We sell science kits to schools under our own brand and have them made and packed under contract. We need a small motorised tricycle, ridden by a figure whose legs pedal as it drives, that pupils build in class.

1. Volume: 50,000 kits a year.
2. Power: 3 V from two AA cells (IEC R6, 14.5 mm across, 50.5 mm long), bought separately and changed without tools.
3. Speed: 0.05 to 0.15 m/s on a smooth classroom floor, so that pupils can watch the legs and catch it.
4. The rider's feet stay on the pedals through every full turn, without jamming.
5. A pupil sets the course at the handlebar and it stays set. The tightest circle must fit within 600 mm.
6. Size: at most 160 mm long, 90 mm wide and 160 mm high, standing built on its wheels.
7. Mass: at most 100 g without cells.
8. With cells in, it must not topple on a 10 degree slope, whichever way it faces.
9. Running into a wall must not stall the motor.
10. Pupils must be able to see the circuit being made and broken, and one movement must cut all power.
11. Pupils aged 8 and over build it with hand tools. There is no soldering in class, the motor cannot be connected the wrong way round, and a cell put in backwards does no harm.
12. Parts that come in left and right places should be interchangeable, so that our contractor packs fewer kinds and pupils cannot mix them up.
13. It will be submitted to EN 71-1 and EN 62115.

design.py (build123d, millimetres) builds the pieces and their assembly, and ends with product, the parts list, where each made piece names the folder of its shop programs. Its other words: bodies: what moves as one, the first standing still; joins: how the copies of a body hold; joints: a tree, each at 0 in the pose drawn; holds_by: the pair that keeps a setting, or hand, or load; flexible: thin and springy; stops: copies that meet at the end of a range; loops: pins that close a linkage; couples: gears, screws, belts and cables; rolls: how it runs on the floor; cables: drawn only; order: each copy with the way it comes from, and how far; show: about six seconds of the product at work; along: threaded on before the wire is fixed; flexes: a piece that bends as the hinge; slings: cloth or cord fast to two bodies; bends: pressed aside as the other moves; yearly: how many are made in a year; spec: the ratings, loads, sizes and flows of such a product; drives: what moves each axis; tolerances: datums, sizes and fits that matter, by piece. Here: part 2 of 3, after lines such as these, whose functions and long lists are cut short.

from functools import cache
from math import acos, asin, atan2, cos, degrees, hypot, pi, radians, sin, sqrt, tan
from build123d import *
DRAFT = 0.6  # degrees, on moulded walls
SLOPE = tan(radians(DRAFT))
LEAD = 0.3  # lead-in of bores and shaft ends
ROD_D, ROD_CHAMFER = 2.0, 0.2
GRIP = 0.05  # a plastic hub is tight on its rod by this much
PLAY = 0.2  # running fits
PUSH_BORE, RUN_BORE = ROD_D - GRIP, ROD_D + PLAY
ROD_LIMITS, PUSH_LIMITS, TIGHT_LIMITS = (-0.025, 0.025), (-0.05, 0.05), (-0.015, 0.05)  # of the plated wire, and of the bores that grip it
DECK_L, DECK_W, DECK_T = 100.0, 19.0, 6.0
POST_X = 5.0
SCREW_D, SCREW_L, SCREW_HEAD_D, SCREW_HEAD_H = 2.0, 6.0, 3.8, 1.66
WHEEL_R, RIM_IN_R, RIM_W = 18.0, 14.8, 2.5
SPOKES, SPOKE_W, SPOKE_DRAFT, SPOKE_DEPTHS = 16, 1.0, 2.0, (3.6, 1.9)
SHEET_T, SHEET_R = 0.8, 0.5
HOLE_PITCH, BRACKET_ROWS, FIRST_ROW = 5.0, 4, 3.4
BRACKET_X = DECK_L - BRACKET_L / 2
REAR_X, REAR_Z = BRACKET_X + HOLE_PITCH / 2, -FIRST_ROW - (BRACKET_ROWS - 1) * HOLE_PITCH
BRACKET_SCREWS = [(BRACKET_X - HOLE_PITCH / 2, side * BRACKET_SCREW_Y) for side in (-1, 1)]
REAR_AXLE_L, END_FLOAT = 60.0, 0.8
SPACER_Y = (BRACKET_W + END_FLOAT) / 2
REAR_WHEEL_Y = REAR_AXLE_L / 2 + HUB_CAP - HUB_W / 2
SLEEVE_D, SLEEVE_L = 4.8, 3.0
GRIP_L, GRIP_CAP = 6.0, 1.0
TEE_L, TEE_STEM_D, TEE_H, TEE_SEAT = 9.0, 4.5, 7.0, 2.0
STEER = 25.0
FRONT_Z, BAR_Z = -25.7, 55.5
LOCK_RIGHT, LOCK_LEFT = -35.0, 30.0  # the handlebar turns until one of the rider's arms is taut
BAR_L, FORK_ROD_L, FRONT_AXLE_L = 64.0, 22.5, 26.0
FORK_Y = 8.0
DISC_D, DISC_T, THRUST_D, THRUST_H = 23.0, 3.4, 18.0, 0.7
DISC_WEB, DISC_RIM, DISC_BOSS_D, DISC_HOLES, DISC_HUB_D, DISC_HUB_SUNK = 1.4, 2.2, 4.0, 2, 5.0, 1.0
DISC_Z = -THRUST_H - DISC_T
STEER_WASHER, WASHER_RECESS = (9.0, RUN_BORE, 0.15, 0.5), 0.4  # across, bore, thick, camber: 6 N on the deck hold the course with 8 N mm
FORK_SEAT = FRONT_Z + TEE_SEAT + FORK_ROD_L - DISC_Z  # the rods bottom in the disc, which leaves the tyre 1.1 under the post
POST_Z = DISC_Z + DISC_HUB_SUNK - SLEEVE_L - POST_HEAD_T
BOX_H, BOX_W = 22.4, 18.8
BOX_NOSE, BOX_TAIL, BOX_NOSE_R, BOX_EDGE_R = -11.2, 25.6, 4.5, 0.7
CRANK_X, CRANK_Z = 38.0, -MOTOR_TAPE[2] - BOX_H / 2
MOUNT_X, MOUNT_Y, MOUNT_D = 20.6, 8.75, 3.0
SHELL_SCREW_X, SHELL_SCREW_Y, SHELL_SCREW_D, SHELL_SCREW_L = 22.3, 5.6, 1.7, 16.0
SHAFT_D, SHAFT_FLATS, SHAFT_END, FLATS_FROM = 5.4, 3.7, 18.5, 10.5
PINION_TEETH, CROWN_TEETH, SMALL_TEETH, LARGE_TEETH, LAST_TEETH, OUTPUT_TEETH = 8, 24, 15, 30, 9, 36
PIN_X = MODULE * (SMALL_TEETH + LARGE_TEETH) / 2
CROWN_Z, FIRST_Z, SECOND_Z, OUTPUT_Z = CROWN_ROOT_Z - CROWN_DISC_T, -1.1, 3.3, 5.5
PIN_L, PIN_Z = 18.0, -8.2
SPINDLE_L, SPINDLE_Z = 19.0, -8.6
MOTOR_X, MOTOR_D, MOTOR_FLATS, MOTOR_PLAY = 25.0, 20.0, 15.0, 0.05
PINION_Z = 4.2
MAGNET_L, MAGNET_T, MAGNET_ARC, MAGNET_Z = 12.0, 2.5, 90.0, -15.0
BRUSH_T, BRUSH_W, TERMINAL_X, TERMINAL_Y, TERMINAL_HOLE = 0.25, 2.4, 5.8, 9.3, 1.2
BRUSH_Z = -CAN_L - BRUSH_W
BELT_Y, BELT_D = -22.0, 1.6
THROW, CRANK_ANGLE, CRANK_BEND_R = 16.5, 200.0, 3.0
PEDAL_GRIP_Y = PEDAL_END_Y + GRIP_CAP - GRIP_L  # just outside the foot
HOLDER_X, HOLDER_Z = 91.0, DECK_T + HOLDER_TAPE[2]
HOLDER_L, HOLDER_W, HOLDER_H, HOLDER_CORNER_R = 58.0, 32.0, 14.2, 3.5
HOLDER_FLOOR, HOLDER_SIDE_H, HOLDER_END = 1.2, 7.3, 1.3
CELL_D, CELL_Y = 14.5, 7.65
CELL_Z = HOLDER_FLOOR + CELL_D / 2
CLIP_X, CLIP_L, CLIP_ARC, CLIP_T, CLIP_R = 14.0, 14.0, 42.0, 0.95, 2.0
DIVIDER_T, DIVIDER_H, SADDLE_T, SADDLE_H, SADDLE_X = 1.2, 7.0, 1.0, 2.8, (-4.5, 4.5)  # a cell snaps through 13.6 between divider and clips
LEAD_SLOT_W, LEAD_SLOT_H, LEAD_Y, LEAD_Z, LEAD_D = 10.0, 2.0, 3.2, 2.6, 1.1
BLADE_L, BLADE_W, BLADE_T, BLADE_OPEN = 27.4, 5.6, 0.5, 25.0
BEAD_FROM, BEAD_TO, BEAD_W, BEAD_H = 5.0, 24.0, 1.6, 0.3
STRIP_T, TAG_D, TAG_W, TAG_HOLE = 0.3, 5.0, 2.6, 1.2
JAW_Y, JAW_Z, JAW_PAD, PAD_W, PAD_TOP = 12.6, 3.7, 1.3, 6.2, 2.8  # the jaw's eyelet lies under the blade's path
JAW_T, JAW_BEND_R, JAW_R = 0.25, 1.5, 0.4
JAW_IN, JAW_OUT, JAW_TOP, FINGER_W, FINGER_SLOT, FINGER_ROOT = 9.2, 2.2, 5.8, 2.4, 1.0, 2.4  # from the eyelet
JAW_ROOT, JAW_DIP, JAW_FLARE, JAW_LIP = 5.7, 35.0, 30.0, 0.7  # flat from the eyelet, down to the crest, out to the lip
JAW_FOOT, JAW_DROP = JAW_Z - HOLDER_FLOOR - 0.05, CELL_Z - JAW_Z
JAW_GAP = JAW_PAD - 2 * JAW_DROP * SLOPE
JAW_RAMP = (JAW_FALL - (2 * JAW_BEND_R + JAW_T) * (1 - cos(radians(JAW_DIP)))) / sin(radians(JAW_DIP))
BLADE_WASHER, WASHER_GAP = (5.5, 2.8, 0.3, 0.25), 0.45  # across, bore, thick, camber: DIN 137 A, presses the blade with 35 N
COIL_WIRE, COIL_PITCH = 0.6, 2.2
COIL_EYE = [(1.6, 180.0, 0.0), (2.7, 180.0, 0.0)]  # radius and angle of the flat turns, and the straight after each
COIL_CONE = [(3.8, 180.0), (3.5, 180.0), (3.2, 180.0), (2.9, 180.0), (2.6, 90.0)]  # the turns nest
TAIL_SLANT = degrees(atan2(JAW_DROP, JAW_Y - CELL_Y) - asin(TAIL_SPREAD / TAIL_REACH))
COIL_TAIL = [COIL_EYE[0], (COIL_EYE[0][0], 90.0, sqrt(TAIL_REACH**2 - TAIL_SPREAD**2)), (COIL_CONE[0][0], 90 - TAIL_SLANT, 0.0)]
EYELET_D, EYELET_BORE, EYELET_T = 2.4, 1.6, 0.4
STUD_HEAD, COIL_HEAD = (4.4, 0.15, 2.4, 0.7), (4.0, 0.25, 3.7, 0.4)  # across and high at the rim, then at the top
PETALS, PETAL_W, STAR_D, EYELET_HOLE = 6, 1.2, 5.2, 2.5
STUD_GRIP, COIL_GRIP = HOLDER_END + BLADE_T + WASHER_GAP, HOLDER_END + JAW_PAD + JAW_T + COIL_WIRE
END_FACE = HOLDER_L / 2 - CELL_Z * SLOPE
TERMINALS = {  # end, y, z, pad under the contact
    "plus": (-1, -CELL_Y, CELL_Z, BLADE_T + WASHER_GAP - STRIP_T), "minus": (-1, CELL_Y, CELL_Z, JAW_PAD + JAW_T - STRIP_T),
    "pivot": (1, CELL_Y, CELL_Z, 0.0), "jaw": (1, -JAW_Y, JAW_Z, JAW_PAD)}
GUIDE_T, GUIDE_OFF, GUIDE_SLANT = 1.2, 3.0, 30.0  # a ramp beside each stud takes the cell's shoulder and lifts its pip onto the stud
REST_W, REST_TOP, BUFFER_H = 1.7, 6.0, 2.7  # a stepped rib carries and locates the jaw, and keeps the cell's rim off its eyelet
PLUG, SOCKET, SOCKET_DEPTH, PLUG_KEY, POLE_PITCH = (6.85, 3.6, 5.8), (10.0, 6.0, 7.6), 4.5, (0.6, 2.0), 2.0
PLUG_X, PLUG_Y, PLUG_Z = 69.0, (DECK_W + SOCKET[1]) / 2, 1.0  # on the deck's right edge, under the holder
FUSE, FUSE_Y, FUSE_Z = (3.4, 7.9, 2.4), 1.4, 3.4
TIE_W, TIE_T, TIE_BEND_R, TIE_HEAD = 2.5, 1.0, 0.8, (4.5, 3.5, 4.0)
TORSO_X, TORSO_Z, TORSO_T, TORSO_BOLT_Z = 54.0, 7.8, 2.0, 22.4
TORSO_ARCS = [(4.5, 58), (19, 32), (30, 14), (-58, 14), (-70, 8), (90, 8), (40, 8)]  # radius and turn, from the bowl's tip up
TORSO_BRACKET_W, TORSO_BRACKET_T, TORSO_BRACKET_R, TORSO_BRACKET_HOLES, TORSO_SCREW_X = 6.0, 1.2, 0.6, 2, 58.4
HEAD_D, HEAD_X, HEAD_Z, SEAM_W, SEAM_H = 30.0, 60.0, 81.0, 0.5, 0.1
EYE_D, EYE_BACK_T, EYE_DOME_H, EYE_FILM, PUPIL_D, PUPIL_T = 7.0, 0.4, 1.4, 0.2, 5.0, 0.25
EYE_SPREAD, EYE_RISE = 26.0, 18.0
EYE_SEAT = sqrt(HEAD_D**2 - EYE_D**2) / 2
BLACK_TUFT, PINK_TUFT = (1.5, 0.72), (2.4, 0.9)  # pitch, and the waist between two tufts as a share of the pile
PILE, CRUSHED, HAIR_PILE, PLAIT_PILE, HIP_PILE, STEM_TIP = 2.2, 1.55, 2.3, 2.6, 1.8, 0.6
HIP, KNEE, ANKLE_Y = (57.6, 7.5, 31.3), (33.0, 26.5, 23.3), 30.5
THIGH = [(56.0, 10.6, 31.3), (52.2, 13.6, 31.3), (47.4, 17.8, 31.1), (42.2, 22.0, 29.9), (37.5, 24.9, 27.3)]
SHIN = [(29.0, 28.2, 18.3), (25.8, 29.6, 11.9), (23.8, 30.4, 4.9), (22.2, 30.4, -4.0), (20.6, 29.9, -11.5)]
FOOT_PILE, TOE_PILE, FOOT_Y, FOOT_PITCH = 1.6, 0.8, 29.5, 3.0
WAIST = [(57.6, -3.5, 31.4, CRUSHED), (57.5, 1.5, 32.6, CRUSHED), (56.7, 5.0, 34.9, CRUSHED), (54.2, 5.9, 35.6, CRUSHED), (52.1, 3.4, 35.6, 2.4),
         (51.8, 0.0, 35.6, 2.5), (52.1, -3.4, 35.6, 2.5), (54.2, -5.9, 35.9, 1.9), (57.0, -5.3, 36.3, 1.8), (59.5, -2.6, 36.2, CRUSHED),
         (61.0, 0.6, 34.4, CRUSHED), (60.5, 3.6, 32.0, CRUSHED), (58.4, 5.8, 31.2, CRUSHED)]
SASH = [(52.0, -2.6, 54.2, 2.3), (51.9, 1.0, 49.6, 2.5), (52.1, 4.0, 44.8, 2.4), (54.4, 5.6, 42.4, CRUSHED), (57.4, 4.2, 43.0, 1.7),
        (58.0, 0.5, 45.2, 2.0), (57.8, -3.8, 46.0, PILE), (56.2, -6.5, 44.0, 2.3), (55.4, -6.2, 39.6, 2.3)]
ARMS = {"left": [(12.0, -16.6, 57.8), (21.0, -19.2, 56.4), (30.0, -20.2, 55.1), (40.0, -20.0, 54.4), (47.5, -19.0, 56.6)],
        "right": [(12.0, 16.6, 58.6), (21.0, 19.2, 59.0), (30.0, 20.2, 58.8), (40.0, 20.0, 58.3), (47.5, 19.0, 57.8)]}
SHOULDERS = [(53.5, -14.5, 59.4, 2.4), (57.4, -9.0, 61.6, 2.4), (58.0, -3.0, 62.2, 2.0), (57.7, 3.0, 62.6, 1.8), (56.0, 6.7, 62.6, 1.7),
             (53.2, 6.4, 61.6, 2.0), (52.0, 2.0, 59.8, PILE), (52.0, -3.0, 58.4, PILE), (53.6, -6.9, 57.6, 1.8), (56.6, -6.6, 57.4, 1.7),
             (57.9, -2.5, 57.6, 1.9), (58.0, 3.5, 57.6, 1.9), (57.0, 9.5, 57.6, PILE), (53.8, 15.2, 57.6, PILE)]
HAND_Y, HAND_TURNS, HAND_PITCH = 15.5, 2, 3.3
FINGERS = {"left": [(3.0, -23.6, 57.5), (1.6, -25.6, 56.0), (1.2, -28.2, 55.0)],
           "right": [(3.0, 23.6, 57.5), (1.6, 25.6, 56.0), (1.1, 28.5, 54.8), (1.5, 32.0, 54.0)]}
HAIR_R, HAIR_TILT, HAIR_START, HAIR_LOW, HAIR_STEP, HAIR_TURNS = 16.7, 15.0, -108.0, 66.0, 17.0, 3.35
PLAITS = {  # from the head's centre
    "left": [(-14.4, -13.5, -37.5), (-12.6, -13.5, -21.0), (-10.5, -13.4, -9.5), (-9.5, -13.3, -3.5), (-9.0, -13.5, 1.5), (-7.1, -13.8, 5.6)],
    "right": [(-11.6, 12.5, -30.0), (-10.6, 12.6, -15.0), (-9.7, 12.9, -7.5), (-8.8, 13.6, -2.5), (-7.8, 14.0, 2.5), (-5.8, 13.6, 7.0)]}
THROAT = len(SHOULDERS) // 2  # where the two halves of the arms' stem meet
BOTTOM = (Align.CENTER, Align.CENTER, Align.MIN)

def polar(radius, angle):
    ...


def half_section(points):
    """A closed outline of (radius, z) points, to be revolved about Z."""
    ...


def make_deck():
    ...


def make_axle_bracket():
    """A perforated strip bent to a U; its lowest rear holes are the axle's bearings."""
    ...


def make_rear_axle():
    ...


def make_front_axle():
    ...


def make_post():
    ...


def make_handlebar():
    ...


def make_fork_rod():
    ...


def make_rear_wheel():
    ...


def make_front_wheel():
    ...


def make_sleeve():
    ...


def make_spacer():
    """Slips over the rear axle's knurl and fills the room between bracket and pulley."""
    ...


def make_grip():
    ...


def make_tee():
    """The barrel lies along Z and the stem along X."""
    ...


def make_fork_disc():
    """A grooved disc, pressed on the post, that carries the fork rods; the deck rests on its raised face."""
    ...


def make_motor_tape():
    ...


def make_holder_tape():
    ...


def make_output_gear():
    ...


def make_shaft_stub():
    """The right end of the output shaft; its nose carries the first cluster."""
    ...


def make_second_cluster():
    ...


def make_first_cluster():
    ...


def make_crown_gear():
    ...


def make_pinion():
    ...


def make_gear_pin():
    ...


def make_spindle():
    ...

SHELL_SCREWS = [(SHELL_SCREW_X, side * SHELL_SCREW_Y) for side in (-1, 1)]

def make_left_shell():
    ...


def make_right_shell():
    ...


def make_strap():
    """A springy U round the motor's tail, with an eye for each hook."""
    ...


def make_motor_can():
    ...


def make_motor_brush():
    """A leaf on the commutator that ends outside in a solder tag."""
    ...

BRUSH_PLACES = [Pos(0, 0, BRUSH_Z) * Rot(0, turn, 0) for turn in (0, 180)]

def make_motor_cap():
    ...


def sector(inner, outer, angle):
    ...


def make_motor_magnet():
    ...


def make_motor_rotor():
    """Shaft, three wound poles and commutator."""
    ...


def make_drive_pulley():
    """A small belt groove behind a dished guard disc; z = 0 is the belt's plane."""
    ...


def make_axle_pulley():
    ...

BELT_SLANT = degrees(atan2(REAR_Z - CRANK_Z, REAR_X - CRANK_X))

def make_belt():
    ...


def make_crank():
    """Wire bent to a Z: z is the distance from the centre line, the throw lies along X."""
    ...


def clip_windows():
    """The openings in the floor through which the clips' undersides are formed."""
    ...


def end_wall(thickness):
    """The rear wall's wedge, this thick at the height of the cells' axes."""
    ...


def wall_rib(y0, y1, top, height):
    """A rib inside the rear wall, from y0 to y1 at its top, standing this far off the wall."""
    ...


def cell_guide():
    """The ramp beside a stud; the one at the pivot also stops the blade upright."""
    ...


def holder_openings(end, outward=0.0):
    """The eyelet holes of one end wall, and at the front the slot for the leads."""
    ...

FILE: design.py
def make_holder():
    r = CELL_D / 2 + 0.05
    with BuildPart() as wall:
        with BuildSketch(Plane.YZ) as face:
            Trapezoid(HOLDER_W, HOLDER_H, 90 - DRAFT, align=(Align.CENTER, Align.MIN))
            fillet(face.vertices().group_by(Axis.Y)[-1], HOLDER_CORNER_R)
        extrude(amount=HOLDER_L / 2)
        add(end_wall(HOLDER_END), mode=Mode.INTERSECT)
    with BuildPart() as clip:
        with BuildSketch(Plane.YZ):
            with Locations(Pos(CELL_Y, CELL_Z) * Rot(0, 0, CLIP_ARC / 2)):
                add(sector(r, r + CLIP_T, CLIP_ARC))
            with Locations((CELL_Y + r, CELL_Z)):
                Rectangle(CLIP_T, CELL_Z - HOLDER_SIDE_H, align=(Align.MIN, Align.MAX))
        extrude(amount=CLIP_L / 2, both=True)
        with BuildSketch(Plane.XZ) as flank:
            with Locations((0, HOLDER_SIDE_H)):
                Trapezoid(CLIP_L, HOLDER_H - HOLDER_SIDE_H, 88, align=(Align.CENTER, Align.MIN))
            fillet(flank.vertices().group_by(Axis.Y)[-1], CLIP_R)
        extrude(amount=HOLDER_W, both=True, mode=Mode.INTERSECT)
    with BuildPart() as holder:
        with BuildSketch(Plane.YZ):
            Trapezoid(HOLDER_W, HOLDER_SIDE_H, 90 - DRAFT, align=(Align.CENTER, Align.MIN))
            with Locations((0, HOLDER_SIDE_H)):
                Trapezoid(2 * (CELL_Y + r), HOLDER_SIDE_H - HOLDER_FLOOR, 90 - DRAFT, rotation=180, align=(Align.CENTER, Align.MIN), mode=Mode.SUBTRACT)
        extrude(amount=END_FACE - HOLDER_END / 2, both=True)
        with BuildSketch(Plane.XY.offset(HOLDER_FLOOR)):
            Rectangle(2 * CLIP_X + CLIP_L, DIVIDER_T)
        extrude(amount=DIVIDER_H, taper=1)
        for x in SADDLE_X:
            with BuildSketch(Plane.YZ.offset(x)):
                with Locations((0, HOLDER_FLOOR)):
                    Rectangle(2 * CELL_Y + CELL_D + CLIP_T, SADDLE_H, align=(Align.CENTER, Align.MIN))
                with Locations((-CELL_Y, CELL_Z), (CELL_Y, CELL_Z)):
                    Circle(r, mode=Mode.SUBTRACT)
            extrude(amount=SADDLE_T / 2, both=True)
        with PolarLocations(0, 2):
            add([wall.part, cell_guide()])
            with Locations((-CLIP_X, 0), (CLIP_X, 0)):
                add(clip.part)
        for end, y, z, pad in TERMINALS.values():
            if pad:
                rib = wall_rib(end * y - PAD_W / 2, end * y + PAD_W / 2, z + PAD_TOP, pad - 2 * (CELL_Z - z) * SLOPE)
                add(rib, rotation=(0, 0, 0 if end > 0 else 180))
        edge = JAW_IN - JAW_Y + PLAY / 2
        add([wall_rib(edge - REST_W, edge + GUIDE_T / 2, REST_TOP, JAW_GAP), wall_rib(edge, edge + GUIDE_T, REST_TOP, BUFFER_H)])
        add([*clip_windows(), holder_openings(-1), holder_openings(1)], mode=Mode.SUBTRACT)
    return holder.part


def make_blade():
    """The knife of the switch, with a bead that stiffens it and snaps past the jaw."""
    with BuildPart() as blade:
        with BuildSketch():
            SlotCenterPoint((BLADE_L / 2, 0), (0, 0), BLADE_W)
            Circle(EYELET_HOLE / 2, mode=Mode.SUBTRACT)
        extrude(amount=BLADE_T)
        for z, mode in ((BLADE_T, Mode.ADD), (0, Mode.SUBTRACT)):
            with BuildSketch(Plane.XY.offset(z)):
                with Locations(((BEAD_FROM + BEAD_TO) / 2, 0)):
                    SlotOverall(BEAD_TO - BEAD_FROM + 2 * BEAD_H, BEAD_W + 2 * BEAD_H)
            extrude(amount=BEAD_H, taper=45, mode=mode)
    return blade.part


def make_jaw():
    """The fixed contact: a plate that backs the cell's spring, and a finger whose crest snaps over the blade's bead and holds the blade shut."""
    inner = JAW_OUT - FINGER_W
    with BuildPart() as jaw:
        with BuildSketch() as plate:
            Polygon((-JAW_IN, -JAW_FOOT), (JAW_OUT, -JAW_FOOT), (JAW_OUT, JAW_ROOT), (inner, JAW_ROOT), (inner, FINGER_ROOT),
                    (inner - FINGER_SLOT, FINGER_ROOT), (inner - FINGER_SLOT, JAW_TOP), (-JAW_IN, JAW_TOP), align=None)
            fillet(plate.vertices().filter_by_position(Axis.Y, -JAW_FOOT, JAW_TOP), JAW_R)
            Circle(EYELET_HOLE / 2, mode=Mode.SUBTRACT)
        extrude(amount=JAW_T)
        with BuildSketch(Plane.YZ.offset(inner)):
            with BuildLine():
                for side in (0, JAW_T):
                    dip = JernArc((JAW_ROOT, side), (1, 0), JAW_BEND_R + side, -JAW_DIP)
                    ramp = PolarLine(dip @ 1, JAW_RAMP, -JAW_DIP)
                    crest = JernArc(ramp @ 1, ramp % 1, JAW_BEND_R + JAW_T - side, JAW_DIP + JAW_FLARE)
                    lip = PolarLine(crest @ 1, JAW_LIP, JAW_FLARE)
                PolarLine(lip @ 1, JAW_T, JAW_FLARE - 90)
                Line((JAW_ROOT, 0), dip @ 0)
            make_face()
        extrude(amount=FINGER_W)
        fillet(jaw.faces().sort_by(Axis.Y)[-1].edges().sort_by(SortBy.LENGTH)[:2], JAW_R)
    return jaw.part


TAG_L = hypot(CELL_Y - LEAD_Y, CELL_Z - LEAD_Z)


def make_tag():
    normal = degrees(acos((TAG_D - TAG_W) / 2 / TAG_L))
    flank = [(0, polar(TAG_D / 2, normal)), (TAG_L, polar(TAG_W / 2, normal))]
    with BuildPart() as tag:
        with BuildSketch() as outline:
            Circle(TAG_D / 2)
            Polygon(*[(x + u, side * v) for side, ends in ((-1, flank), (1, flank[::-1])) for x, (u, v) in ends], align=None)
            Circle(EYELET_HOLE / 2, mode=Mode.SUBTRACT)
            with Locations((TAG_L, 0)):
                Circle(TAG_W / 2)
                Circle(TAG_HOLE / 2, mode=Mode.SUBTRACT)
        extrude(amount=STRIP_T)
    return tag.part


def make_coil(flat, angle=0.0, hand=1):
    """A conical coil on flat turns that begin at this angle round the eyelet; it stands free until a cell goes in."""
    points, centre, z, last = [], Vector(0, 0), 0.0, flat[0][0]
    for radius, arc, straight, pitch in [(*turn, 0) for turn in flat] + [(*turn, 0, COIL_PITCH) for turn in COIL_CONE]:
        centre += Vector(polar(last - radius, angle))
        steps = round(radius * radians(arc))
        points += [centre + Vector(*polar(radius, angle + arc * k / steps), z + pitch * arc * k / steps / 360) for k in range(steps)]
        angle, z, last = angle + arc, z + pitch * arc / 360, radius
        for _ in range(round(straight)):
            points.append(centre + Vector(*polar(radius, angle), z))
            centre += Vector(polar(straight / round(straight), angle + 90))
    points.append(centre + Vector(*polar(last, angle), z))
    with BuildPart() as spring:
        with BuildLine():
            path = Spline(*[(hand * p.X, p.Y, p.Z) for p in points])
        with BuildSketch(Plane(path @ 0, z_dir=path % 0)):
            Circle(COIL_WIRE / 2)
        sweep()
    return spring.part


def make_cell_spring():
    return make_coil(COIL_EYE)


def make_jaw_spring():
    """Wound left-handed, with a tail that leads from the jaw's eyelet to the cell's axis."""
    return make_coil(COIL_TAIL, TAIL_SLANT, hand=-1)


def make_eyelet(grip, head):
    """Its head lies inside the holder; the tail is split to a star on the outside."""
    rim_d, rim_h, top_d, top_h = head
    with BuildPart() as eyelet:
        with BuildSketch():
            Circle(EYELET_D / 2 + ROD_CHAMFER)
            with PolarLocations(STAR_D / 4, PETALS):
                SlotOverall(STAR_D / 2, PETAL_W)
        extrude(amount=-EYELET_T)
        Cylinder(EYELET_D / 2, grip, align=BOTTOM)
        revolve(half_section([(0, grip), (rim_d / 2, grip), (rim_d / 2, grip + rim_h), (top_d / 2, grip + top_h), (0, grip + top_h)]), Axis.Z)
        Hole(EYELET_BORE / 2)
    return eyelet.part


def make_stud_eyelet():
    return make_eyelet(STUD_GRIP, STUD_HEAD)


def make_spring_eyelet():
    return make_eyelet(COIL_GRIP, COIL_HEAD)


def plug_section(play):
    """The plug seen along X; its key lets it in only one way round."""
    (_, thickness, height), (key_h, key_w) = PLUG, PLUG_KEY
    with BuildSketch(Plane.YZ) as section:
        Rectangle(thickness + play, height + play)
        Rectangle(thickness / 2 + key_h + play, key_w + play, align=(Align.MIN, Align.CENTER))
    return section.sketch


def make_plug():
    with BuildPart() as plug:
        extrude(plug_section(0), PLUG[0])
        chamfer(plug.edges().group_by(Axis.X)[-1], LEAD)
    return plug.part


def make_socket():
    with BuildPart() as socket:
        Box(*SOCKET, align=(Align.MIN, Align.CENTER, Align.CENTER))
        extrude(plug_section(-GRIP), SOCKET_DEPTH, mode=Mode.SUBTRACT)
        chamfer(socket.faces().sort_by(Axis.X)[0].inner_wires()[0].edges(), ROD_CHAMFER)
    return socket.part


def make_fuse():
    """Its back lies on the holder's front wall; the red lead enters at one end and leaves at the other."""
    with BuildPart() as fuse:
        Box(*FUSE, align=(Align.MAX, Align.MIN, Align.MIN))
        fillet(fuse.edges().filter_by(Axis.Y).group_by(Axis.X)[0], LEAD)
    return fuse.part


# Fasteners

def make_screw(d, length, head_d, head_h, point):
    with BuildPart() as screw:
        tip = d * (0.1 if point > d / 2 else 0.375)
        revolve(half_section([(0, -length), (tip, -length), (d / 2, point - length), (d / 2, 0), (head_d / 2, 0), (head_d / 2, head_h), (0, head_h)]), Axis.Z)
        fillet(screw.edges().group_by(Axis.Z)[-1], head_h * 0.45)
        with BuildSketch(Plane.XY.offset(head_h)):
            with PolarLocations(0, 2, angular_range=180):
                Rectangle(d, d / 4)
        extrude(amount=-head_h * 0.6, mode=Mode.SUBTRACT)
    return screw.part


def make_deck_screw():
    return make_screw(SCREW_D, SCREW_L, SCREW_HEAD_D, SCREW_HEAD_H, 1.6)


def make_shell_screw():
    return make_screw(SHELL_SCREW_D, SHELL_SCREW_L, 3.2, 1.41, 1.36)


def make_torso_bolt():
    return make_screw(2, 6, 4.0, 1.6, 0.24)


def make_nut():
    """ISO 10511 M2, with a nylon insert"""
    with BuildPart() as nut:
        with BuildSketch():
            RegularPolygon(2, 6, major_radius=False)
        extrude(amount=1.6)
        with Locations((0, 0, 1.6)):
            Cone(1.9, 1.6, 0.6, align=BOTTOM)
        Hole(1)
    return nut.part


def curved_washer(d, bore, thickness, camber):
    """A washer of one wave, at its free height; it stands on its rim."""
    radius = (d**2 / 4 + camber**2) / (2 * camber)
    with BuildPart() as washer:
        with BuildSketch(Plane.XZ):
            with Locations((0, camber - radius)):
                Circle(radius + thickness)
                Circle(radius, mode=Mode.SUBTRACT)
        extrude(amount=d, both=True)
        Cylinder(d / 2, 2, mode=Mode.INTERSECT)
        Hole(bore / 2, 1)
    return washer.part


def make_spring_washer():
    """Its crest lies under the eyelet's head and its rim presses the blade."""
    return curved_washer(*BLADE_WASHER)


def make_steering_washer():
    """Its rim lies in the fork disc and its crest presses the deck."""
    return curved_washer(*STEER_WASHER)


def make_cable_tie():
    """Through the gearbox's upper hole and over the deck; z = 0 is the deck's underside."""
    low = CRANK_Z + MOUNT_Y + sqrt(MOUNT_D**2 - TIE_W**2) / 2
    side, crown = DECK_W / 2 + TIE_BEND_R, DECK_T + TORSO_BRACKET_T + SCREW_HEAD_H
    with BuildSketch() as loop:
        with BuildLine():
            Polyline((-side, DECK_T), (-side, low), (side, low), (side, DECK_T))
            ThreePointArc((side, DECK_T), (0, crown), (-side, DECK_T))
        make_face()
        fillet(loop.vertices(), TIE_BEND_R)
    with BuildPart() as tie:
        with BuildSketch(Plane.YZ):
            offset(loop.sketch, TIE_T)
            add(loop.sketch, mode=Mode.SUBTRACT)
        extrude(amount=TIE_W / 2, both=True)
        with Locations((0, side, low - TIE_T / 2)):  # ratchet head, tail cut off
            Box(*TIE_HEAD, align=(Align.CENTER, Align.MIN, Align.CENTER))
    return tie.part


# Rider

def make_torso_bracket():
    """The origin is on the deck, under the torso's front face."""
    top, toe = TORSO_BOLT_Z - DECK_T, TORSO_SCREW_X - TORSO_X
    half, t, r = TORSO_BRACKET_W / 2, TORSO_BRACKET_T, TORSO_BRACKET_R
    with BuildPart() as bracket:
        with BuildSketch(Plane.XZ):
            for inset, radius, mode in ((0, r + t, Mode.ADD), (t, r, Mode.SUBTRACT)):
                with Locations((inset - t, inset)):
                    RectangleRounded(2 * top, 2 * top, radius, align=Align.MIN, mode=mode)
            with Locations((-t, 0)):
                Rectangle(toe + t, top, align=Align.MIN, mode=Mode.INTERSECT)
        extrude(amount=half, both=True)
        with Locations((toe, 0, 0), Plane.YZ.offset(-t).location * Pos(0, top)):
            Cylinder(half, t, align=BOTTOM)
        with Locations((toe, 0, 0), *[Plane.YZ.location * Pos(0, top - k * HOLE_PITCH) for k in range(TORSO_BRACKET_HOLES)]):
            Hole(RUN_BORE / 2, 2 * t)
    return bracket.part


def torso_edge():
    """The arcs of an ice-cream spoon along X: one edge from the tip of its bowl, then the round far end."""
    with BuildLine():
        arcs, point, heading = [], Vector(0, 0), Vector(0, 1)
        for radius, turn in TORSO_ARCS:
            arcs.append(JernArc(point, heading, abs(radius), -turn if radius > 0 else turn))
            point, heading = arcs[-1] @ 1, arcs[-1] % 1
        arcs.append(TangentArc(point, (point.X, -point.Y), tangent=heading))
    return [arc.edge() for arc in arcs]


def make_torso():
    with BuildPart() as torso:
        with BuildSketch():
            with BuildLine():
                edge = torso_edge()
                add(edge)
                mirror(edge[:-1], Plane.XZ)
            make_face()
        extrude(amount=TORSO_T)
        with Locations((TORSO_BOLT_Z - TORSO_Z, 0, TORSO_T)):
            Hole(RUN_BORE / 2)
    return torso.part


TORSO_PLACE = Plane((TORSO_X, 0, TORSO_Z), x_dir=(0, 0, 1), z_dir=(1, 0, 0)).location
HEAD_PLACE = Pos(HEAD_X, 0, HEAD_Z)
EYE_PLACES = [Rot(0, 0, side * EYE_SPREAD) * Rot(0, EYE_RISE - 90, 0) * Pos(0, 0, EYE_SEAT) for side in (1, -1)]


def make_head():
    """A foam ball with its mould seam, dented for the eyes and pushed onto the torso."""
    with BuildPart() as head:
        Sphere(HEAD_D / 2, rotation=(0, 90, 0))
        Cylinder(HEAD_D / 2 + SEAM_H, SEAM_W, rotation=(0, 90, 0))
        with Locations(*EYE_PLACES):
            Cylinder(EYE_D, EYE_D, align=BOTTOM, mode=Mode.SUBTRACT)
        add(HEAD_PLACE.inverse() * TORSO_PLACE * make_torso(), mode=Mode.SUBTRACT)
    return head.part


def make_eye_back():
    with BuildPart() as back:
        Cylinder(EYE_D / 2, EYE_BACK_T, align=BOTTOM)
    return back.part


def make_eye_dome():
    with BuildPart() as dome:
        for inset, mode in ((0, Mode.ADD), (EYE_FILM, Mode.SUBTRACT)):
            with BuildSketch(Plane.XZ):
                Ellipse(EYE_D / 2 - inset, EYE_DOME_H - inset)
                Rectangle(EYE_D, EYE_D, align=Align.MIN, mode=Mode.INTERSECT)
            revolve(axis=Axis.Z, mode=mode)
    return dome.part


def make_pupil():
    with BuildPart() as pupil:
        Cylinder(PUPIL_D / 2, PUPIL_T, align=BOTTOM)
    return pupil.part


def chenille(points, cut=(True, True), tuft=BLACK_TUFT):
    """A tufted stem along a wire core through (x, y, z, pile radius); it narrows to a tip at each end that is cut."""
    pitch, waist = tuft
    core = Edge.make_spline([Vector(p[:3]) for p in points])
    run = [0.0]
    for a, b in zip(points, points[1:]):
        run.append(run[-1] + (Vector(b[:3]) - Vector(a[:3])).length)
    steps = 2 * round(core.length / pitch)
    rings, across = [], Vector(0.3, 0.2, 1)
    for k in range(steps + 1):
        s = run[-1] * k / steps
        i = min(sum(r <= s for r in run), len(run) - 1)
        radius = points[i - 1][3] + (points[i][3] - points[i - 1][3]) * (s - run[i - 1]) / (run[i] - run[i - 1])
        radius *= STEM_TIP if k in (0, steps) and cut[k > 0] else 1 if k % 2 else waist
        heading = core % (k / steps)
        across = (across - heading * across.dot(heading)).normalized()
        rings.append(Wire.make_circle(radius, Plane(core @ (k / steps), x_dir=across, z_dir=heading)))
    with BuildPart() as stem:
        add(Solid.make_loft(rings, ruled=True))
    return stem.part


def piled(points, pile, side=1):
    return [(x, side * y, z, pile) for x, y, z in points]


PEDAL_X, PEDAL_Z = CRANK_X + polar(THROW, CRANK_ANGLE)[0], CRANK_Z + polar(THROW, CRANK_ANGLE)[1]
LEFT, RIGHT = -1, 1


def make_thigh(side):
    return chenille(piled([HIP], HIP_PILE, side) + piled([*THIGH, KNEE], PILE, side), cut=(False, False))


def make_shin(side):
    """It ends in a loose eye of one full turn round the pedal."""
    foot = []
    for k in range(13):
        x, z = polar(RUN_BORE / 2 + FOOT_PILE, 180 + 30 * k)
        foot.append((PEDAL_X + x, side * (FOOT_Y + FOOT_PITCH * k / 12), PEDAL_Z + z, FOOT_PILE if k < 9 else TOE_PILE))
    return chenille(piled([KNEE, *SHIN], PILE, side) + foot, cut=(False, True))


def make_waist():
    """The middle of the leg stem, wound once round the torso."""
    return chenille(piled([HIP], HIP_PILE, LEFT) + WAIST + piled([HIP], HIP_PILE, RIGHT), cut=(False, False))


def make_sash():
    return chenille(SASH)


def make_arm(name, side, shoulder):
    """Half of one stem: wound on the handlebar, and round the neck to the other half."""
    turns = [polar(ROD_D / 2 + CRUSHED, 90 + 45 * k) for k in range(8 * HAND_TURNS + 1)]
    hand = [(POST_X + x, HAND_Y + HAND_PITCH * k / 8, BAR_Z + z) for k, (x, z) in enumerate(turns)]
    return chenille(piled(FINGERS[name][::-1], CRUSHED) + piled(hand[::-1], CRUSHED, side) + piled(ARMS[name], PILE) + shoulder, cut=(True, False))


def make_hair():
    """The left plait runs on as a spiral that lies on the crown, tipped toward the nape."""
    spiral = []
    for k in range(round(12 * HAIR_TURNS) + 1):
        ring, height = polar(HAIR_R, 90 - HAIR_LOW + HAIR_STEP * k / 12)
        spiral.append(Vector(*polar(ring, HAIR_START + 30 * k), height).rotate(Axis.Y, HAIR_TILT))
    return chenille(piled(PLAITS["left"], PLAIT_PILE) + piled(spiral, HAIR_PILE), tuft=PINK_TUFT)


def make_plait():
    return chenille(piled(PLAITS["right"], PLAIT_PILE), tuft=PINK_TUFT)


# Places. The front axle hangs lower than the rear one, so the deck rides nose-up.
PITCH = degrees(atan2(REAR_Z - FRONT_Z, REAR_X - POST_X))
CHASSIS = Pos(REAR_X, 0, WHEEL_R) * Rot(0, PITCH, 0) * Pos(-REAR_X, 0, -REAR_Z)
TO_LEFT, TO_RIGHT = Rot(90, 0, 0), Rot(-90, 0, 0)
GEARBOX = CHASSIS * Pos(CRANK_X, 0, CRANK_Z) * TO_LEFT
OUTPUT = GEARBOX * Rot(0, 0, CRANK_ANGLE)
OVER = Rot(180, 0, 0)
GEAR_PIN = GEARBOX * Pos(PIN_X, 0)
MOTOR = GEARBOX * Plane((MOTOR_X, 0, 0), x_dir=(0, 1, 0), z_dir=(-1, 0, 0)).location
REAR = CHASSIS * Pos(REAR_X, 0, REAR_Z)
POST = CHASSIS * Pos(POST_X, 0)
FORK = POST * Rot(0, 0, -STEER)
FRONT = FORK * Pos(0, 0, FRONT_Z) * TO_LEFT
BAR = POST * Pos(0, 0, BAR_Z) * TO_LEFT
HOLDER = CHASSIS * Pos(HOLDER_X, 0, HOLDER_Z)
HEAD = CHASSIS * HEAD_PLACE
CONNECTOR = CHASSIS * Pos(PLUG_X, PLUG_Y, PLUG_Z)
TAG_SLANT = degrees(atan2(CELL_Z - LEAD_Z, CELL_Y - LEAD_Y))


def terminal(name, depth=None):
    """On an eyelet's axis, z into the holder and y up; depth from the wall's outside, by default on the pad."""
    end, y, z, pad = TERMINALS[name]
    depth = HOLDER_END + pad if depth is None else depth
    return HOLDER * Plane((end * (HOLDER_L / 2 - z * SLOPE - depth), y, z), x_dir=(0, -end, 0), z_dir=(-end, 0, 0)).location


if __name__ == "__main__":
    sleeve, tee, grip, crank = make_sleeve(), make_tee(), make_grip(), make_crank()
    spacer, axle_pulley = make_spacer(), make_axle_pulley()
    rear_wheel, fork_rod, deck_screw, shell_screw = make_rear_wheel(), make_fork_rod(), make_deck_screw(), make_shell_screw()
    magnet, brush, tag = make_motor_magnet(), make_motor_brush(), make_tag()
    stud_eyelet, spring_eyelet = make_stud_eyelet(), make_spring_eyelet()
    eye_back, eye_dome, pupil = make_eye_back(), make_eye_dome(), make_pupil()
    sides = (Location(), OVER)
    assembly = Compound(children=[
        CHASSIS * make_deck(),  # Deck-1
        CHASSIS * Pos(BRACKET_X, 0) * make_axle_bracket(),  # Axle bracket-1
        *[CHASSIS * Pos(x, y, -SHEET_T) * OVER * deck_screw for x, y in BRACKET_SCREWS],  # Deck screw
        REAR * TO_LEFT * Pos(0, 0, -REAR_AXLE_L / 2) * make_rear_axle(),  # Rear axle-1
        *[REAR * way * Pos(0, 0, SPACER_Y) * spacer for way in (TO_LEFT, TO_RIGHT)],  # Spacer
        *[REAR * way * Pos(0, 0, -BELT_Y) * axle_pulley for way in (TO_LEFT, TO_RIGHT)],  # Axle pulley
        *[REAR * way * Pos(0, 0, REAR_WHEEL_Y) * rear_wheel for way in (TO_LEFT, TO_RIGHT)],  # Rear wheel
        POST * Pos(0, 0, POST_Z) * make_post(),  # Post-1
        POST * Pos(0, 0, DECK_T) * sleeve,  # Sleeve-1
        POST * Pos(0, 0, DISC_Z + DISC_HUB_SUNK) * OVER * sleeve,  # Sleeve-2
        BAR * Rot(0, 0, -90) * tee,  # Tee-1
        BAR * Pos(0, 0, -BAR_L / 2) * make_handlebar(),  # Handlebar-1
        *[BAR * side * Pos(0, 0, BAR_L / 2 + GRIP_CAP - GRIP_L) * grip for side in sides],  # Grip
        FORK * Pos(0, 0, DISC_Z) * make_fork_disc(),  # Fork disc-1
        POST * Pos(0, 0, -sum(STEER_WASHER[2:])) * make_steering_washer(),  # Steering washer-1
        *[FORK * Pos(0, y, FRONT_Z + TEE_SEAT) * fork_rod for y in (-FORK_Y, FORK_Y)],  # Fork rod
        *[FRONT * Pos(0, 0, z) * Rot(0, 0, 90) * tee for z in (FORK_Y, -FORK_Y)],  # Tee
        FRONT * Pos(0, 0, -FRONT_AXLE_L / 2) * make_front_axle(),  # Front axle-1
        FRONT * Rot(0, 0, 180 / SPOKES) * make_front_wheel(),  # Front wheel-1
        CHASSIS * Pos(CRANK_X + (BOX_NOSE + BOX_NOSE_R + BOX_TAIL) / 2, 0) * OVER * make_motor_tape(),  # Motor tape-1
        GEARBOX * make_left_shell(),  # Left shell-1
        GEARBOX * OVER * make_right_shell(),  # Right shell-1
        *[GEARBOX * Pos(x, y, BOX_W / 2) * shell_screw for x, y in SHELL_SCREWS],  # Shell screw
        GEAR_PIN * Pos(0, 0, PIN_Z) * make_gear_pin(),  # Gear pin-1
        GEAR_PIN * make_crown_gear(),  # Crown gear-1
        GEARBOX * Rot(0, 0, 180) * make_first_cluster(),  # First cluster-1
        GEAR_PIN * make_second_cluster(),  # Second cluster-1
        OUTPUT * make_output_gear(),  # Output gear-1
        OUTPUT * Pos(0, 0, SPINDLE_Z) * make_spindle(),  # Spindle-1
        OUTPUT * OVER * make_shaft_stub(),  # Shaft stub-1
        MOTOR * make_motor_can(),  # Motor can-1
        MOTOR * make_motor_cap(),  # Motor cap-1
        *[MOTOR * Pos(0, 0, MAGNET_Z) * Rot(0, 0, turn) * magnet for turn in (0, 180)],  # Motor magnet
        *[MOTOR * place * brush for place in BRUSH_PLACES],  # Motor brush
        MOTOR * make_motor_rotor(),  # Motor rotor-1
        MOTOR * Pos(0, 0, PINION_Z) * make_pinion(),  # Pinion-1
        GEARBOX * make_strap(),  # Strap-1
        CHASSIS * Pos(CRANK_X + MOUNT_X, 0) * make_cable_tie(),  # Cable tie-1
        OUTPUT * Pos(0, 0, -BELT_Y) * make_drive_pulley(),  # Drive pulley-1
        GEARBOX * Pos(0, 0, -BELT_Y) * Rot(0, 0, BELT_SLANT) * make_belt(),  # Belt-1
        *[OUTPUT * side * crank for side in sides],  # Crank
        *[OUTPUT * side * Pos(THROW, 0, PEDAL_GRIP_Y) * grip for side in sides],  # Grip
        CHASSIS * Pos((HOLDER_X - HOLDER_L / 2 + DECK_L) / 2, 0, DECK_T) * make_holder_tape(),  # Holder tape-1
        HOLDER * make_holder(),  # Holder-1
        terminal("pivot") * Rot(0, 0, BLADE_OPEN) * make_blade(),  # Blade-1
        terminal("jaw") * Rot(-DRAFT, 0, 0) * make_jaw(),  # Jaw-1
        terminal("plus") * Rot(0, 0, -TAG_SLANT) * tag,  # Tag-1
        terminal("minus") * Rot(0, 0, TAG_SLANT - 180) * tag,  # Tag-2
        terminal("pivot") * Pos(0, 0, BLADE_T + WASHER_GAP - sum(BLADE_WASHER[2:])) * make_spring_washer(),  # Spring washer-1
        terminal("minus") * Pos(0, 0, STRIP_T + COIL_WIRE / 2) * make_cell_spring(),  # Cell spring-1
        terminal("jaw") * Rot(-DRAFT, 0, 0) * Pos(0, 0, JAW_T + COIL_WIRE / 2) * make_jaw_spring(),  # Jaw spring-1
        *[terminal(name, 0) * stud_eyelet for name in ("plus", "pivot")],  # Stud eyelet
        *[terminal(name, 0) * spring_eyelet for name in ("minus", "jaw")],  # Spring eyelet
        CONNECTOR * make_plug(),  # Plug-1
        CONNECTOR * Pos(PLUG[0] - SOCKET_DEPTH, 0) * make_socket(),  # Socket-1
        HOLDER * Pos(FUSE_Z * SLOPE - HOLDER_L / 2, FUSE_Y, FUSE_Z) * Rot(0, DRAFT, 0) * make_fuse(),  # Fuse-1
        CHASSIS * Pos(TORSO_X, 0, DECK_T) * make_torso_bracket(),  # Torso bracket-1
        CHASSIS * Pos(TORSO_SCREW_X, 0, DECK_T + TORSO_BRACKET_T) * deck_screw,  # Deck screw-3
        CHASSIS * TORSO_PLACE * make_torso(),  # Torso-1
        CHASSIS * Pos(TORSO_X - TORSO_BRACKET_T, 0, TORSO_BOLT_Z) * Rot(0, -90, 0) * make_torso_bolt(),  # Torso bolt-1
        CHASSIS * Pos(TORSO_X + TORSO_T, 0, TORSO_BOLT_Z) * Rot(0, 90, 0) * make_nut(),  # Nut-1
        HEAD * make_head(),  # Head-1
        *[HEAD * place * eye_back for place in EYE_PLACES],  # Eye back
        *[HEAD * place * Pos(0, 0, EYE_BACK_T) * eye_dome for place in EYE_PLACES],  # Eye dome
        *[HEAD * place * Pos(0, 0, EYE_BACK_T) * pupil for place in EYE_PLACES],  # Pupil
        HEAD * make_hair(),  # Hair-1
        HEAD * make_plait(),  # Plait-1
        CHASSIS * make_arm("left", LEFT, SHOULDERS[:THROAT]),  # Left arm-1
        CHASSIS * make_arm("right", RIGHT, SHOULDERS[THROAT - 1:][::-1]),  # Right arm-1
        CHASSIS * make_sash(),  # Sash-1
        CHASSIS * make_waist(),  # Waist-1
        CHASSIS * make_thigh(LEFT),  # Left thigh-1
        CHASSIS * make_thigh(RIGHT),  # Right thigh-1
        CHASSIS * make_shin(LEFT),  # Left shin-1
        CHASSIS * make_shin(RIGHT),  # Right shin-1
    ])


def at(place, x=0.0, y=0.0, z=0.0):
    return [round(v, 4) for v in (place * Pos(x, y, z)).position]


def way(place, x=0.0, y=0.0, z=0.0):
    return [round(v, 6) for v in (place * Pos(x, y, z)).position - place.position]


def made(name, material, finish, **more):
    return {name: {"folder": name.lower().replace(" ", "_"), "material": material, "finish": finish, **more}}


def put(copies, direction=None, travel=30, **more):
    return {"put": copies if isinstance(copies, list) else [copies], **({"from": direction, "travel": travel} if direction else {}), **more}


def geared(name, material, finish, grams):
    return {name: {"bought": GEARMOTOR, "material": material, "finish": finish, "grams": grams}}

def leads(finish, side, supply_route, motor_route, fuse=0):
    """One pole: from a solder tag through the holder's slot to the plug, and from the socket to a motor terminal.
    A fuse parts the supply after this many of its points."""
    tag_x = HOLDER_X - END_FACE + HOLDER_END + TERMINALS["plus" if side == LEFT else "minus"][3] + STRIP_T / 2
    pole_z, socket_end = PLUG_Z - side * POLE_PITCH / 2, PLUG_X + PLUG[0] - SOCKET_DEPTH + SOCKET[0]
    supply = [((tag_x, side * LEAD_Y, HOLDER_Z + LEAD_Z), (-1, 0, 0)), *supply_route, ((PLUG_X, PLUG_Y, pole_z), (1, 0, 0))]
    motor = [((socket_end, PLUG_Y, pole_z), (1, 0, 0)), *motor_route, ((TERMINAL_AT, TERMINAL_Y, CRANK_Z - side * TERMINAL_X), (-1, -0.3, -0.6))]
    return [{"d": LEAD_D, "finish": finish, "through": [["frame", at(CHASSIS, *p), way(CHASSIS, *d)] for p, d in route]} for route in (supply[:fuse], supply[fuse:], motor) if route]


def gauged(*fits):
    """A piece's push fits: the limits of each, and a point on the wire's skin or the bore's axis."""
    return {"features": [{"at": list(point), "size": list(limits)} for limits, point in fits]}


def riveted(name, eyelet, parts, *path):
    """Threads a terminal's parts on their eyelet, pushes it through the wall and sets it."""
    outward = way(terminal(name), z=-1)
    return [{"group": name, "steps": [put(eyelet), *[put(part, outward, 10) for part in parts]]},
            put(f"@{name}", path=[way(terminal(name), z=6), *path, way(CHASSIS, z=20)])]


UP, DOWN, AFT, AHEAD = way(CHASSIS, z=1), way(CHASSIS, z=-1), way(CHASSIS, 1), way(CHASSIS, -1)
PORT, STARBOARD = way(CHASSIS, y=-1), way(CHASSIS, y=1)
FORK_PORT, FORK_STARBOARD = way(FORK, y=-1), way(FORK, y=1)
BLUE, ORANGE, WHITE, YELLOW = "#18aef5 plastic", "#ff8a14 plastic", "#f4f1ea plastic", "#e8d21c plastic"
GEARMOTOR = "TT gear motor 1:48, two bored shaft ends, 3 V 1 W, 120 rpm, with leads"
STALL_TORQUE = 0.04  # N m at the cranks
EYE_NAME = "wobble eye 7 mm"
BLACK_STEM = {"bought": "chenille wire stem 4.5 mm, black", "material": "fabric", "flexible": True, "finish": "#111111 felt"}
PINK_STEM = {"bought": "chenille wire stem 5 mm, pink", "material": "fabric", "flexible": True, "finish": "#ff9be6 felt"}
GEARMOTOR_PARTS = ["Left shell-1", "Right shell-1", "Shell screw-1", "Shell screw-2", "Strap-1", "Gear pin-1", "Crown gear-1", "First cluster-1",
                   "Second cluster-1", "Output gear-1", "Spindle-1", "Shaft stub-1", "Pinion-1", "Motor can-1", "Motor cap-1", "Motor magnet-1",
                   "Motor magnet-2", "Motor brush-1", "Motor brush-2", "Motor rotor-1"]
TERMINAL_AT = CRANK_X + MOTOR_X - BRUSH_Z
# Points and headings of the leads, which run in the open down the right side, before and after the plug
RED_ROUTES = ([((59.4, FUSE_Y, 11.0), (0, 1, 0)), ((60.3, FUSE_Y + FUSE[1], 11.0), (0, 1, 0)), ((62.0, 13.6, 5.2), (0.6, 0.1, -1))],
              [((87.1, 10.7, -2.5), (0.1, -0.3, -1))])
BLACK_ROUTES = ([((59.8, 7.5, 9.5), (-0.1, 1, 0)), ((61.3, 13.0, 4.0), (0.4, 0.2, -1))],
                [((87.4, 14.4, -4.6), (0.5, 0.1, -1)), ((88.4, 12.4, -13.0), (-0.1, -0.5, -1))])


def blade_meets(reach, rise, side):
    """The blade's turn, from where it is drawn, at which its lower (1) or upper (-1) edge meets a corner this far inboard of and above the pivot."""
    return round(degrees(atan2(rise, reach) + side * asin(BLADE_W / 2 / hypot(reach, rise))) - BLADE_OPEN, 1)


BLADE_SHUT = blade_meets(2 * CELL_Y + CELL_D / 2, HOLDER_SIDE_H - CELL_Z, 1)
BLADE_BACK = blade_meets(-GUIDE_OFF, HOLDER_H - CELL_Z, -1)
SIDES = (("left", "Left", LEFT), ("right", "Right", RIGHT))

product = {
    "name": "Motorised tricycle with pedalling rider",
    "yearly": 50000,
    "pieces": {
        **made("Deck", "beech", "maple"),
        **made("Axle bracket", "steel DC01", "nickel"),
        **made("Torso bracket", "steel DC01", "nickel"),
        **made("Torso", "beech", "maple"),
        **{k: v for name in ("Rear axle", "Front axle", "Post", "Handlebar", "Fork rod", "Crank")  # hardened and tempered to 38 HRC
           for k, v in made(name, "bolt steel 23MnB4", "nickel").items()},
        **made("Rear wheel", "PP", BLUE),
        **made("Front wheel", "PP", BLUE),
        **made("Sleeve", "HDPE", ORANGE),
        **made("Spacer", "HDPE", ORANGE),
        **made("Grip", "HDPE", ORANGE),
        **made("Tee", "HDPE", ORANGE),
        **made("Fork disc", "acetal (POM)", WHITE),
        **made("Drive pulley", "acetal (POM)", WHITE),
        **made("Axle pulley", "acetal (POM)", WHITE),
        **made("Motor tape", "foam", "white foam"),
        **made("Holder tape", "foam", "black foam"),
        **made("Holder", "ABS", "#161618 plastic"),
        **made("Blade", "steel DC01", "nickel"),
        **made("Jaw", "stainless spring steel 301", "nickel", flexible=True),
        **made("Tag", "brass C260", "tin"),
        **made("Cell spring", "stainless spring steel 301", "stainless steel", flexible=True),
        **made("Jaw spring", "stainless spring steel 301", "stainless steel", flexible=True),
        **made("Stud eyelet", "brass C260", "brass", set=True),
        **made("Spring eyelet", "brass C260", "brass", set=True),
        "Deck screw": {"bought": "TAPPING 2x6"},
        "Torso bolt": {"bought": "ISO7045 M2x6"},
        "Nut": {"bought": "ISO10511 M2"},
        "Spring washer": {"bought": "curved spring washer 2.8 x 5.5 x 0.3, 350 N/mm", "material": "spring steel", "finish": "nickel",
                          "grams": 0.04, "flexible": True},
        "Steering washer": {"bought": "curved spring washer 2.2 x 9 x 0.15, 25 N/mm", "material": "spring steel", "finish": "nickel",
                            "grams": 0.07, "flexible": True},
        **geared("Left shell", "ABS", YELLOW, 3.2),
        **geared("Right shell", "ABS", YELLOW, 3.2),
        **geared("Shell screw", "steel", "zinc steel", 0.33),
        **geared("Strap", "PP", "clear", 0.5),
        **geared("Gear pin", "steel", "nickel", 0.25),
        **geared("Crown gear", "PA6", WHITE, 0.43),
        **geared("First cluster", "acetal (POM)", WHITE, 0.7),
        **geared("Second cluster", "PA6", WHITE, 0.4),
        **geared("Output gear", "acetal (POM)", WHITE, 0.85),
        **geared("Spindle", "steel", "nickel", 0.47),
        **geared("Shaft stub", "acetal (POM)", WHITE, 0.35),
        **geared("Pinion", "acetal (POM)", WHITE, 0.07),
        **geared("Motor can", "steel", "zinc steel", 6.5),
        **geared("Motor cap", "PA6", "#e3a322 plastic", 0.8),
        **geared("Motor magnet", "ferrite", "dark grey", 1.8),
        **geared("Motor brush", "phosphor bronze", "copper", 0.07),
        **geared("Motor rotor", "steel", "copper", 6),
        "Plug": {"bought": "keyed plug, JST PH, 2 poles, 2 A, with leads", "material": "PA6", "finish": WHITE, "grams": 0.15},
        "Socket": {"bought": "keyed wire socket, JST PH, 2 poles, 2 A", "material": "PA6", "finish": WHITE, "grams": 0.3},
        "Fuse": {"bought": "resettable fuse 0.35 A, trips at 0.75 A, 0.6 ohm, in a shrunk sleeve", "material": "PET", "finish": "black plastic", "grams": 0.1},
        "Belt": {"bought": "round rubber belt 1.6 x 145", "material": "rubber", "finish": "black rubber", "grams": 0.35},  # drawn stretched to 161
        "Cable tie": {"bought": "cable tie 2.5 x 100", "material": "PA6", "finish": "#ece6e0 plastic", "grams": 0.25, "flexible": True},
        "Head": {"bought": "polystyrene foam ball 30 mm", "material": "foam", "finish": "#fbf8f6 foam", "grams": 0.35},
        "Eye back": {"bought": EYE_NAME, "material": "PS", "finish": "white plastic", "grams": 0.02},
        "Eye dome": {"bought": EYE_NAME, "material": "PET", "finish": "clear", "grams": 0.01},
        "Pupil": {"bought": EYE_NAME, "material": "PS", "finish": "black plastic", "grams": 0.01},
        "Hair": {**PINK_STEM, "grams": 0.95},
        "Plait": {**PINK_STEM, "grams": 0.12},
        # The arms are one stem, parted at the throat
        **{f"{name} arm": {**BLACK_STEM, "grams": 0.4} for _, name, _ in SIDES},
        "Sash": {**BLACK_STEM, "grams": 0.15},
        # Waist, thighs and shins are one stem, parted where it bends
        "Waist": {**BLACK_STEM, "grams": 0.15},
        **{f"{name} {part}": {**BLACK_STEM, "grams": grams} for _, name, _ in SIDES for part, grams in (("thigh", 0.12), ("shin", 0.2))},
    },
    "tolerances": {
        **{name: gauged((ROD_LIMITS, (ROD_D / 2, 0, FORK_ROD_L / 2))) for name in ("Rear axle", "Front axle", "Post", "Handlebar", "Fork rod")},
        "Crank": gauged((ROD_LIMITS, (ROD_D / 2, 0, SHAFT_END)), (ROD_LIMITS, (THROW + ROD_D / 2, 0, PEDAL_GRIP_Y))),
        **{name: gauged((PUSH_LIMITS, (0, 0, 0))) for name in ("Rear wheel", "Axle pulley")},
        **{name: gauged((TIGHT_LIMITS, (0, 0, SLEEVE_L / 2))) for name in ("Sleeve", "Grip")},
        "Tee": gauged((PUSH_LIMITS, (0, 0, 0)), (PUSH_LIMITS, ((TEE_SEAT + TEE_H) / 2, 0, 0))),
        "Fork disc": gauged((TIGHT_LIMITS, (0, 0, DISC_T / 2)), *[(PUSH_LIMITS, (0, y, FORK_SEAT / 2)) for y in (-FORK_Y, FORK_Y)]),
    },
    "bodies": {
        "frame": ["Deck-1"],
        "cranks": ["Output gear-1", "Spindle-1", "Shaft stub-1", "Drive pulley-1", "Crank-1", "Crank-2", "Grip-3", "Grip-4"],
        "second cluster": ["Second cluster-1"],
        "first cluster": ["First cluster-1"],
        "crown gear": ["Crown gear-1"],
        "rotor": ["Motor rotor-1", "Pinion-1"],
        "rear axle": ["Rear axle-1", "Spacer-1", "Spacer-2", "Axle pulley-1", "Axle pulley-2", "Rear wheel-1", "Rear wheel-2"],
        "handlebar": ["Post-1", "Sleeve-1", "Sleeve-2", "Steering washer-1", "Tee-1", "Handlebar-1", "Grip-1", "Grip-2"],
        "fork": ["Fork disc-1", "Fork rod-1", "Fork rod-2", "Tee-2", "Tee-3", "Front axle-1"],
        "front wheel": ["Front wheel-1"],
        "blade": ["Blade-1"],
        **{f"{leg} {part}": [f"{name} {part}-1"] for leg, name, _ in SIDES for part in ("thigh", "shin")},
    },
    "joins": [
        *[[rod, piece, "press"] for rod, pieces in {
            "Rear axle-1": ["Axle pulley-1", "Axle pulley-2", "Rear wheel-1", "Rear wheel-2"],
            "Post-1": ["Sleeve-1", "Sleeve-2", "Tee-1"],
            "Handlebar-1": ["Tee-1", "Grip-1", "Grip-2"],
            "Fork rod-1": ["Fork disc-1", "Tee-2"], "Fork rod-2": ["Fork disc-1", "Tee-3"], "Front axle-1": ["Tee-2", "Tee-3"],
            "Output gear-1": ["Drive pulley-1"],
            "Crank-1": ["Output gear-1", "Grip-3"], "Crank-2": ["Shaft stub-1", "Grip-4"]}.items() for piece in pieces],
        # The tapes stick by their own adhesive.
        ["Motor tape-1", "Deck-1", "glue"], ["Motor tape-1", "Left shell-1", "glue"], ["Motor tape-1", "Right shell-1", "glue"],
        ["Holder tape-1", "Deck-1", "glue"], ["Holder tape-1", "Holder-1", "glue"],
        # The tie goes through both shells and round the deck, where it lies on the screw's head
        ["Cable tie-1", "Left shell-1", "tie"], ["Cable tie-1", "Right shell-1", "tie"], ["Cable tie-1", "Deck screw-3", "tie"],
        *[[eyelet, "Holder-1", "stake"] for eyelet in ("Stud eyelet-1", "Stud eyelet-2", "Spring eyelet-1", "Spring eyelet-2")],
        ["Spring eyelet-2", "Jaw-1", "stake"],
        ["Socket-1", "Deck-1", "glue"], ["Plug-1", "Socket-1", "press"], ["Fuse-1", "Holder-1", "glue"],
        ["Head-1", "Torso-1", "glue"], ["Eye back-1", "Head-1", "glue"], ["Eye back-2", "Head-1", "glue"],
        ["Hair-1", "Head-1", "glue"], ["Plait-1", "Head-1", "glue"],
        *[[f"{name} arm-1", piece, "tie"] for _, name, _ in SIDES for piece in ("Torso-1", "Handlebar-1")],
        ["Sash-1", "Torso-1", "tie"], ["Waist-1", "Torso-1", "tie"],
    ],
    "joints": [
        {"name": "pedals", "type": "hinge", "on": "frame", "moves": "cranks", "at": at(GEARBOX), "axis": PORT},
        {"name": "second cluster", "type": "hinge", "on": "frame", "moves": "second cluster", "at": at(GEAR_PIN, z=SECOND_Z), "axis": PORT},
        {"name": "first cluster", "type": "hinge", "on": "frame", "moves": "first cluster", "at": at(GEARBOX), "axis": PORT},
        {"name": "crown gear", "type": "hinge", "on": "frame", "moves": "crown gear", "at": at(GEAR_PIN), "axis": PORT},
        {"name": "rotor", "type": "hinge", "on": "frame", "moves": "rotor", "at": at(MOTOR), "axis": AFT},
        {"name": "rear axle", "type": "hinge", "on": "frame", "moves": "rear axle", "at": at(REAR), "axis": PORT},
        {"name": "steering", "type": "hinge", "on": "frame", "moves": "handlebar", "at": at(POST, z=DECK_T / 2), "axis": UP,
         "range": [LOCK_RIGHT, LOCK_LEFT], "holds_by": ["Steering washer-1", "Deck-1"]},
        # The fork turns with the post: its disc grips with up to 0.2 N m, and is twisted by hand only to line the wheel up with the handlebar.
        {"name": "fork", "type": "hinge", "on": "handlebar", "moves": "fork", "at": at(POST, z=DISC_Z / 2), "axis": UP,
         "holds_by": ["Post-1", "Fork disc-1"]},
        {"name": "front wheel", "type": "hinge", "on": "fork", "moves": "front wheel", "at": at(FRONT), "axis": FORK_PORT},
        {"name": "switch", "type": "hinge", "on": "frame", "moves": "blade", "at": at(terminal("pivot")), "axis": AHEAD,
         "range": [BLADE_SHUT, BLADE_BACK], "holds_by": ["Spring washer-1", "Blade-1"]},
        # A leg bends along its whole length
        *[{"name": f"{leg} hip", "type": "hinge", "on": "frame", "moves": f"{leg} thigh", "at": at(CHASSIS, HIP[0], side * HIP[1], HIP[2]), "axis": PORT,
           "flexes": f"{name} thigh-1"} for leg, name, side in SIDES],
        *[{"name": f"{leg} knee", "type": "hinge", "on": f"{leg} thigh", "moves": f"{leg} shin", "at": at(CHASSIS, KNEE[0], side * KNEE[1], KNEE[2]),
           "axis": PORT, "flexes": f"{name} shin-1"} for leg, name, side in SIDES],
    ],
    "stops": [{"joint": "switch", "at": angle, "between": ["Blade-1", "Holder-1"]} for angle in (BLADE_SHUT, BLADE_BACK)],
    "loops": [{"between": [f"{leg} shin", "cranks"], "at": at(CHASSIS, PEDAL_X, side * ANKLE_Y, PEDAL_Z), "axis": PORT} for leg, _, side in SIDES],
    "couples": [
        {"follows": "second cluster", "drive": "pedals", "ratio": -OUTPUT_TEETH / LAST_TEETH, "between": ["Second cluster-1", "Output gear-1"]},
        {"follows": "first cluster", "drive": "second cluster", "ratio": -LARGE_TEETH / SMALL_TEETH, "between": ["First cluster-1", "Second cluster-1"]},
        {"follows": "crown gear", "drive": "first cluster", "ratio": -LARGE_TEETH / SMALL_TEETH, "between": ["Crown gear-1", "First cluster-1"]},
        {"follows": "rotor", "drive": "crown gear", "ratio": CROWN_TEETH / PINION_TEETH, "between": ["Pinion-1", "Crown gear-1"]},
        {"follows": "rear axle", "drive": "pedals", "between": ["Axle pulley-1", "Drive pulley-1"], "belt": "Belt-1"},
    ],
    "slings": [[f"{name} arm-1", "frame", "handlebar"] for _, name, _ in SIDES],
    "bends": [["Jaw-1", "Blade-1"]],
    "rolls": {"along": [-1, 0, 0], "wheels": [["rear axle", "Rear wheel-1", "Rear wheel-2"], ["front wheel", "Front wheel-1"]], "driven_by": "rear axle"},
    # 1.3 mN m stalled, times 48, at 65 %; the speed is without load. At a wall the belt slips, at about 4 mN m;
    # a held pedal stalls the motor until the fuse trips.
    "drives": [{"joint": "pedals", "by": ["Motor can-1", "Motor rotor-1"], "rated": 0.015, "peak": STALL_TORQUE, "speed": 720, "brake": False}],
    # Supply: 3 V from two AA cells in series (not part of the kit), 0.2 A running and 0.8 A stalled; the only load is the motor.
    # Left cell's plus, stud eyelet, tag, red lead with fuse, plug, motor, plug, black lead, tag, spring, right cell, pivot eyelet, blade, jaw, spring, left cell.
    # The knife switch is the stop: lifting it cuts the motor. The fuse holds 0.35 A and trips at 0.75 A. The kit takes alkaline or zinc cells only.
    # Leads are 28 AWG: the holder's are soldered to its tags before these are riveted, and the gearmotor comes with its own.
    "cables": [*leads("#8c1420 rubber", LEFT, *RED_ROUTES, fuse=2), *leads("black rubber", RIGHT, *BLACK_ROUTES)],
    "order": [
        put("Deck-1"),
        put("Axle bracket-1", DOWN),
        put(["Deck screw-1", "Deck screw-2"], DOWN),
        put("Torso bracket-1", UP),
        put("Deck screw-3", UP),
        put("Motor tape-1", DOWN),
        put(GEARMOTOR_PARTS, DOWN, 40),
        put("Cable tie-1", in_place="tied"),
        put("Socket-1", STARBOARD),
        put("Torso-1", UP),
        put("Torso bolt-1", AHEAD, 10),
        put("Nut-1", AFT, 10),
        {"group": "holder", "steps": [
            put("Holder-1"),
            *riveted("plus", "Stud eyelet-1", ["Tag-1"]),
            *riveted("minus", "Spring eyelet-1", ["Cell spring-1", "Tag-2"], way(CHASSIS, y=-1)),
            *riveted("jaw", "Spring eyelet-2", ["Jaw spring-1", "Jaw-1"], way(CHASSIS, y=2)),
            *riveted("pivot", "Stud eyelet-2", ["Spring washer-1", "Blade-1"]),
            put("Fuse-1", AHEAD, 10)]},
        put("Holder tape-1", UP),
        put("@holder", UP),
        put("Plug-1", path=[way(CHASSIS, -SOCKET_DEPTH - 1), way(CHASSIS, y=30)]),
        # Each wheel bottoms on its end of the axle and pushes the pulley to its place.
        {"group": "rear axle", "steps": [put("Rear axle-1"), put("Axle pulley-1", PORT), put("Rear wheel-1", PORT), put("Spacer-1", STARBOARD, 55)]},
        put("@rear axle", PORT, 45),
        put("Spacer-2", STARBOARD), put("Axle pulley-2", STARBOARD), put("Rear wheel-2", STARBOARD),
        put("Drive pulley-1", PORT),
        put("Belt-1", in_place="wound"),  # stretched over the wheel and both pulleys
        # The cranks are packed with their grips pressed on.
        {"group": "left crank", "steps": [put("Crank-1"), put("Grip-3", PORT)]},
        put("@left crank", PORT),
        {"group": "right crank", "steps": [put("Crank-2"), put("Grip-4", STARBOARD)]},
        put("@right crank", STARBOARD),
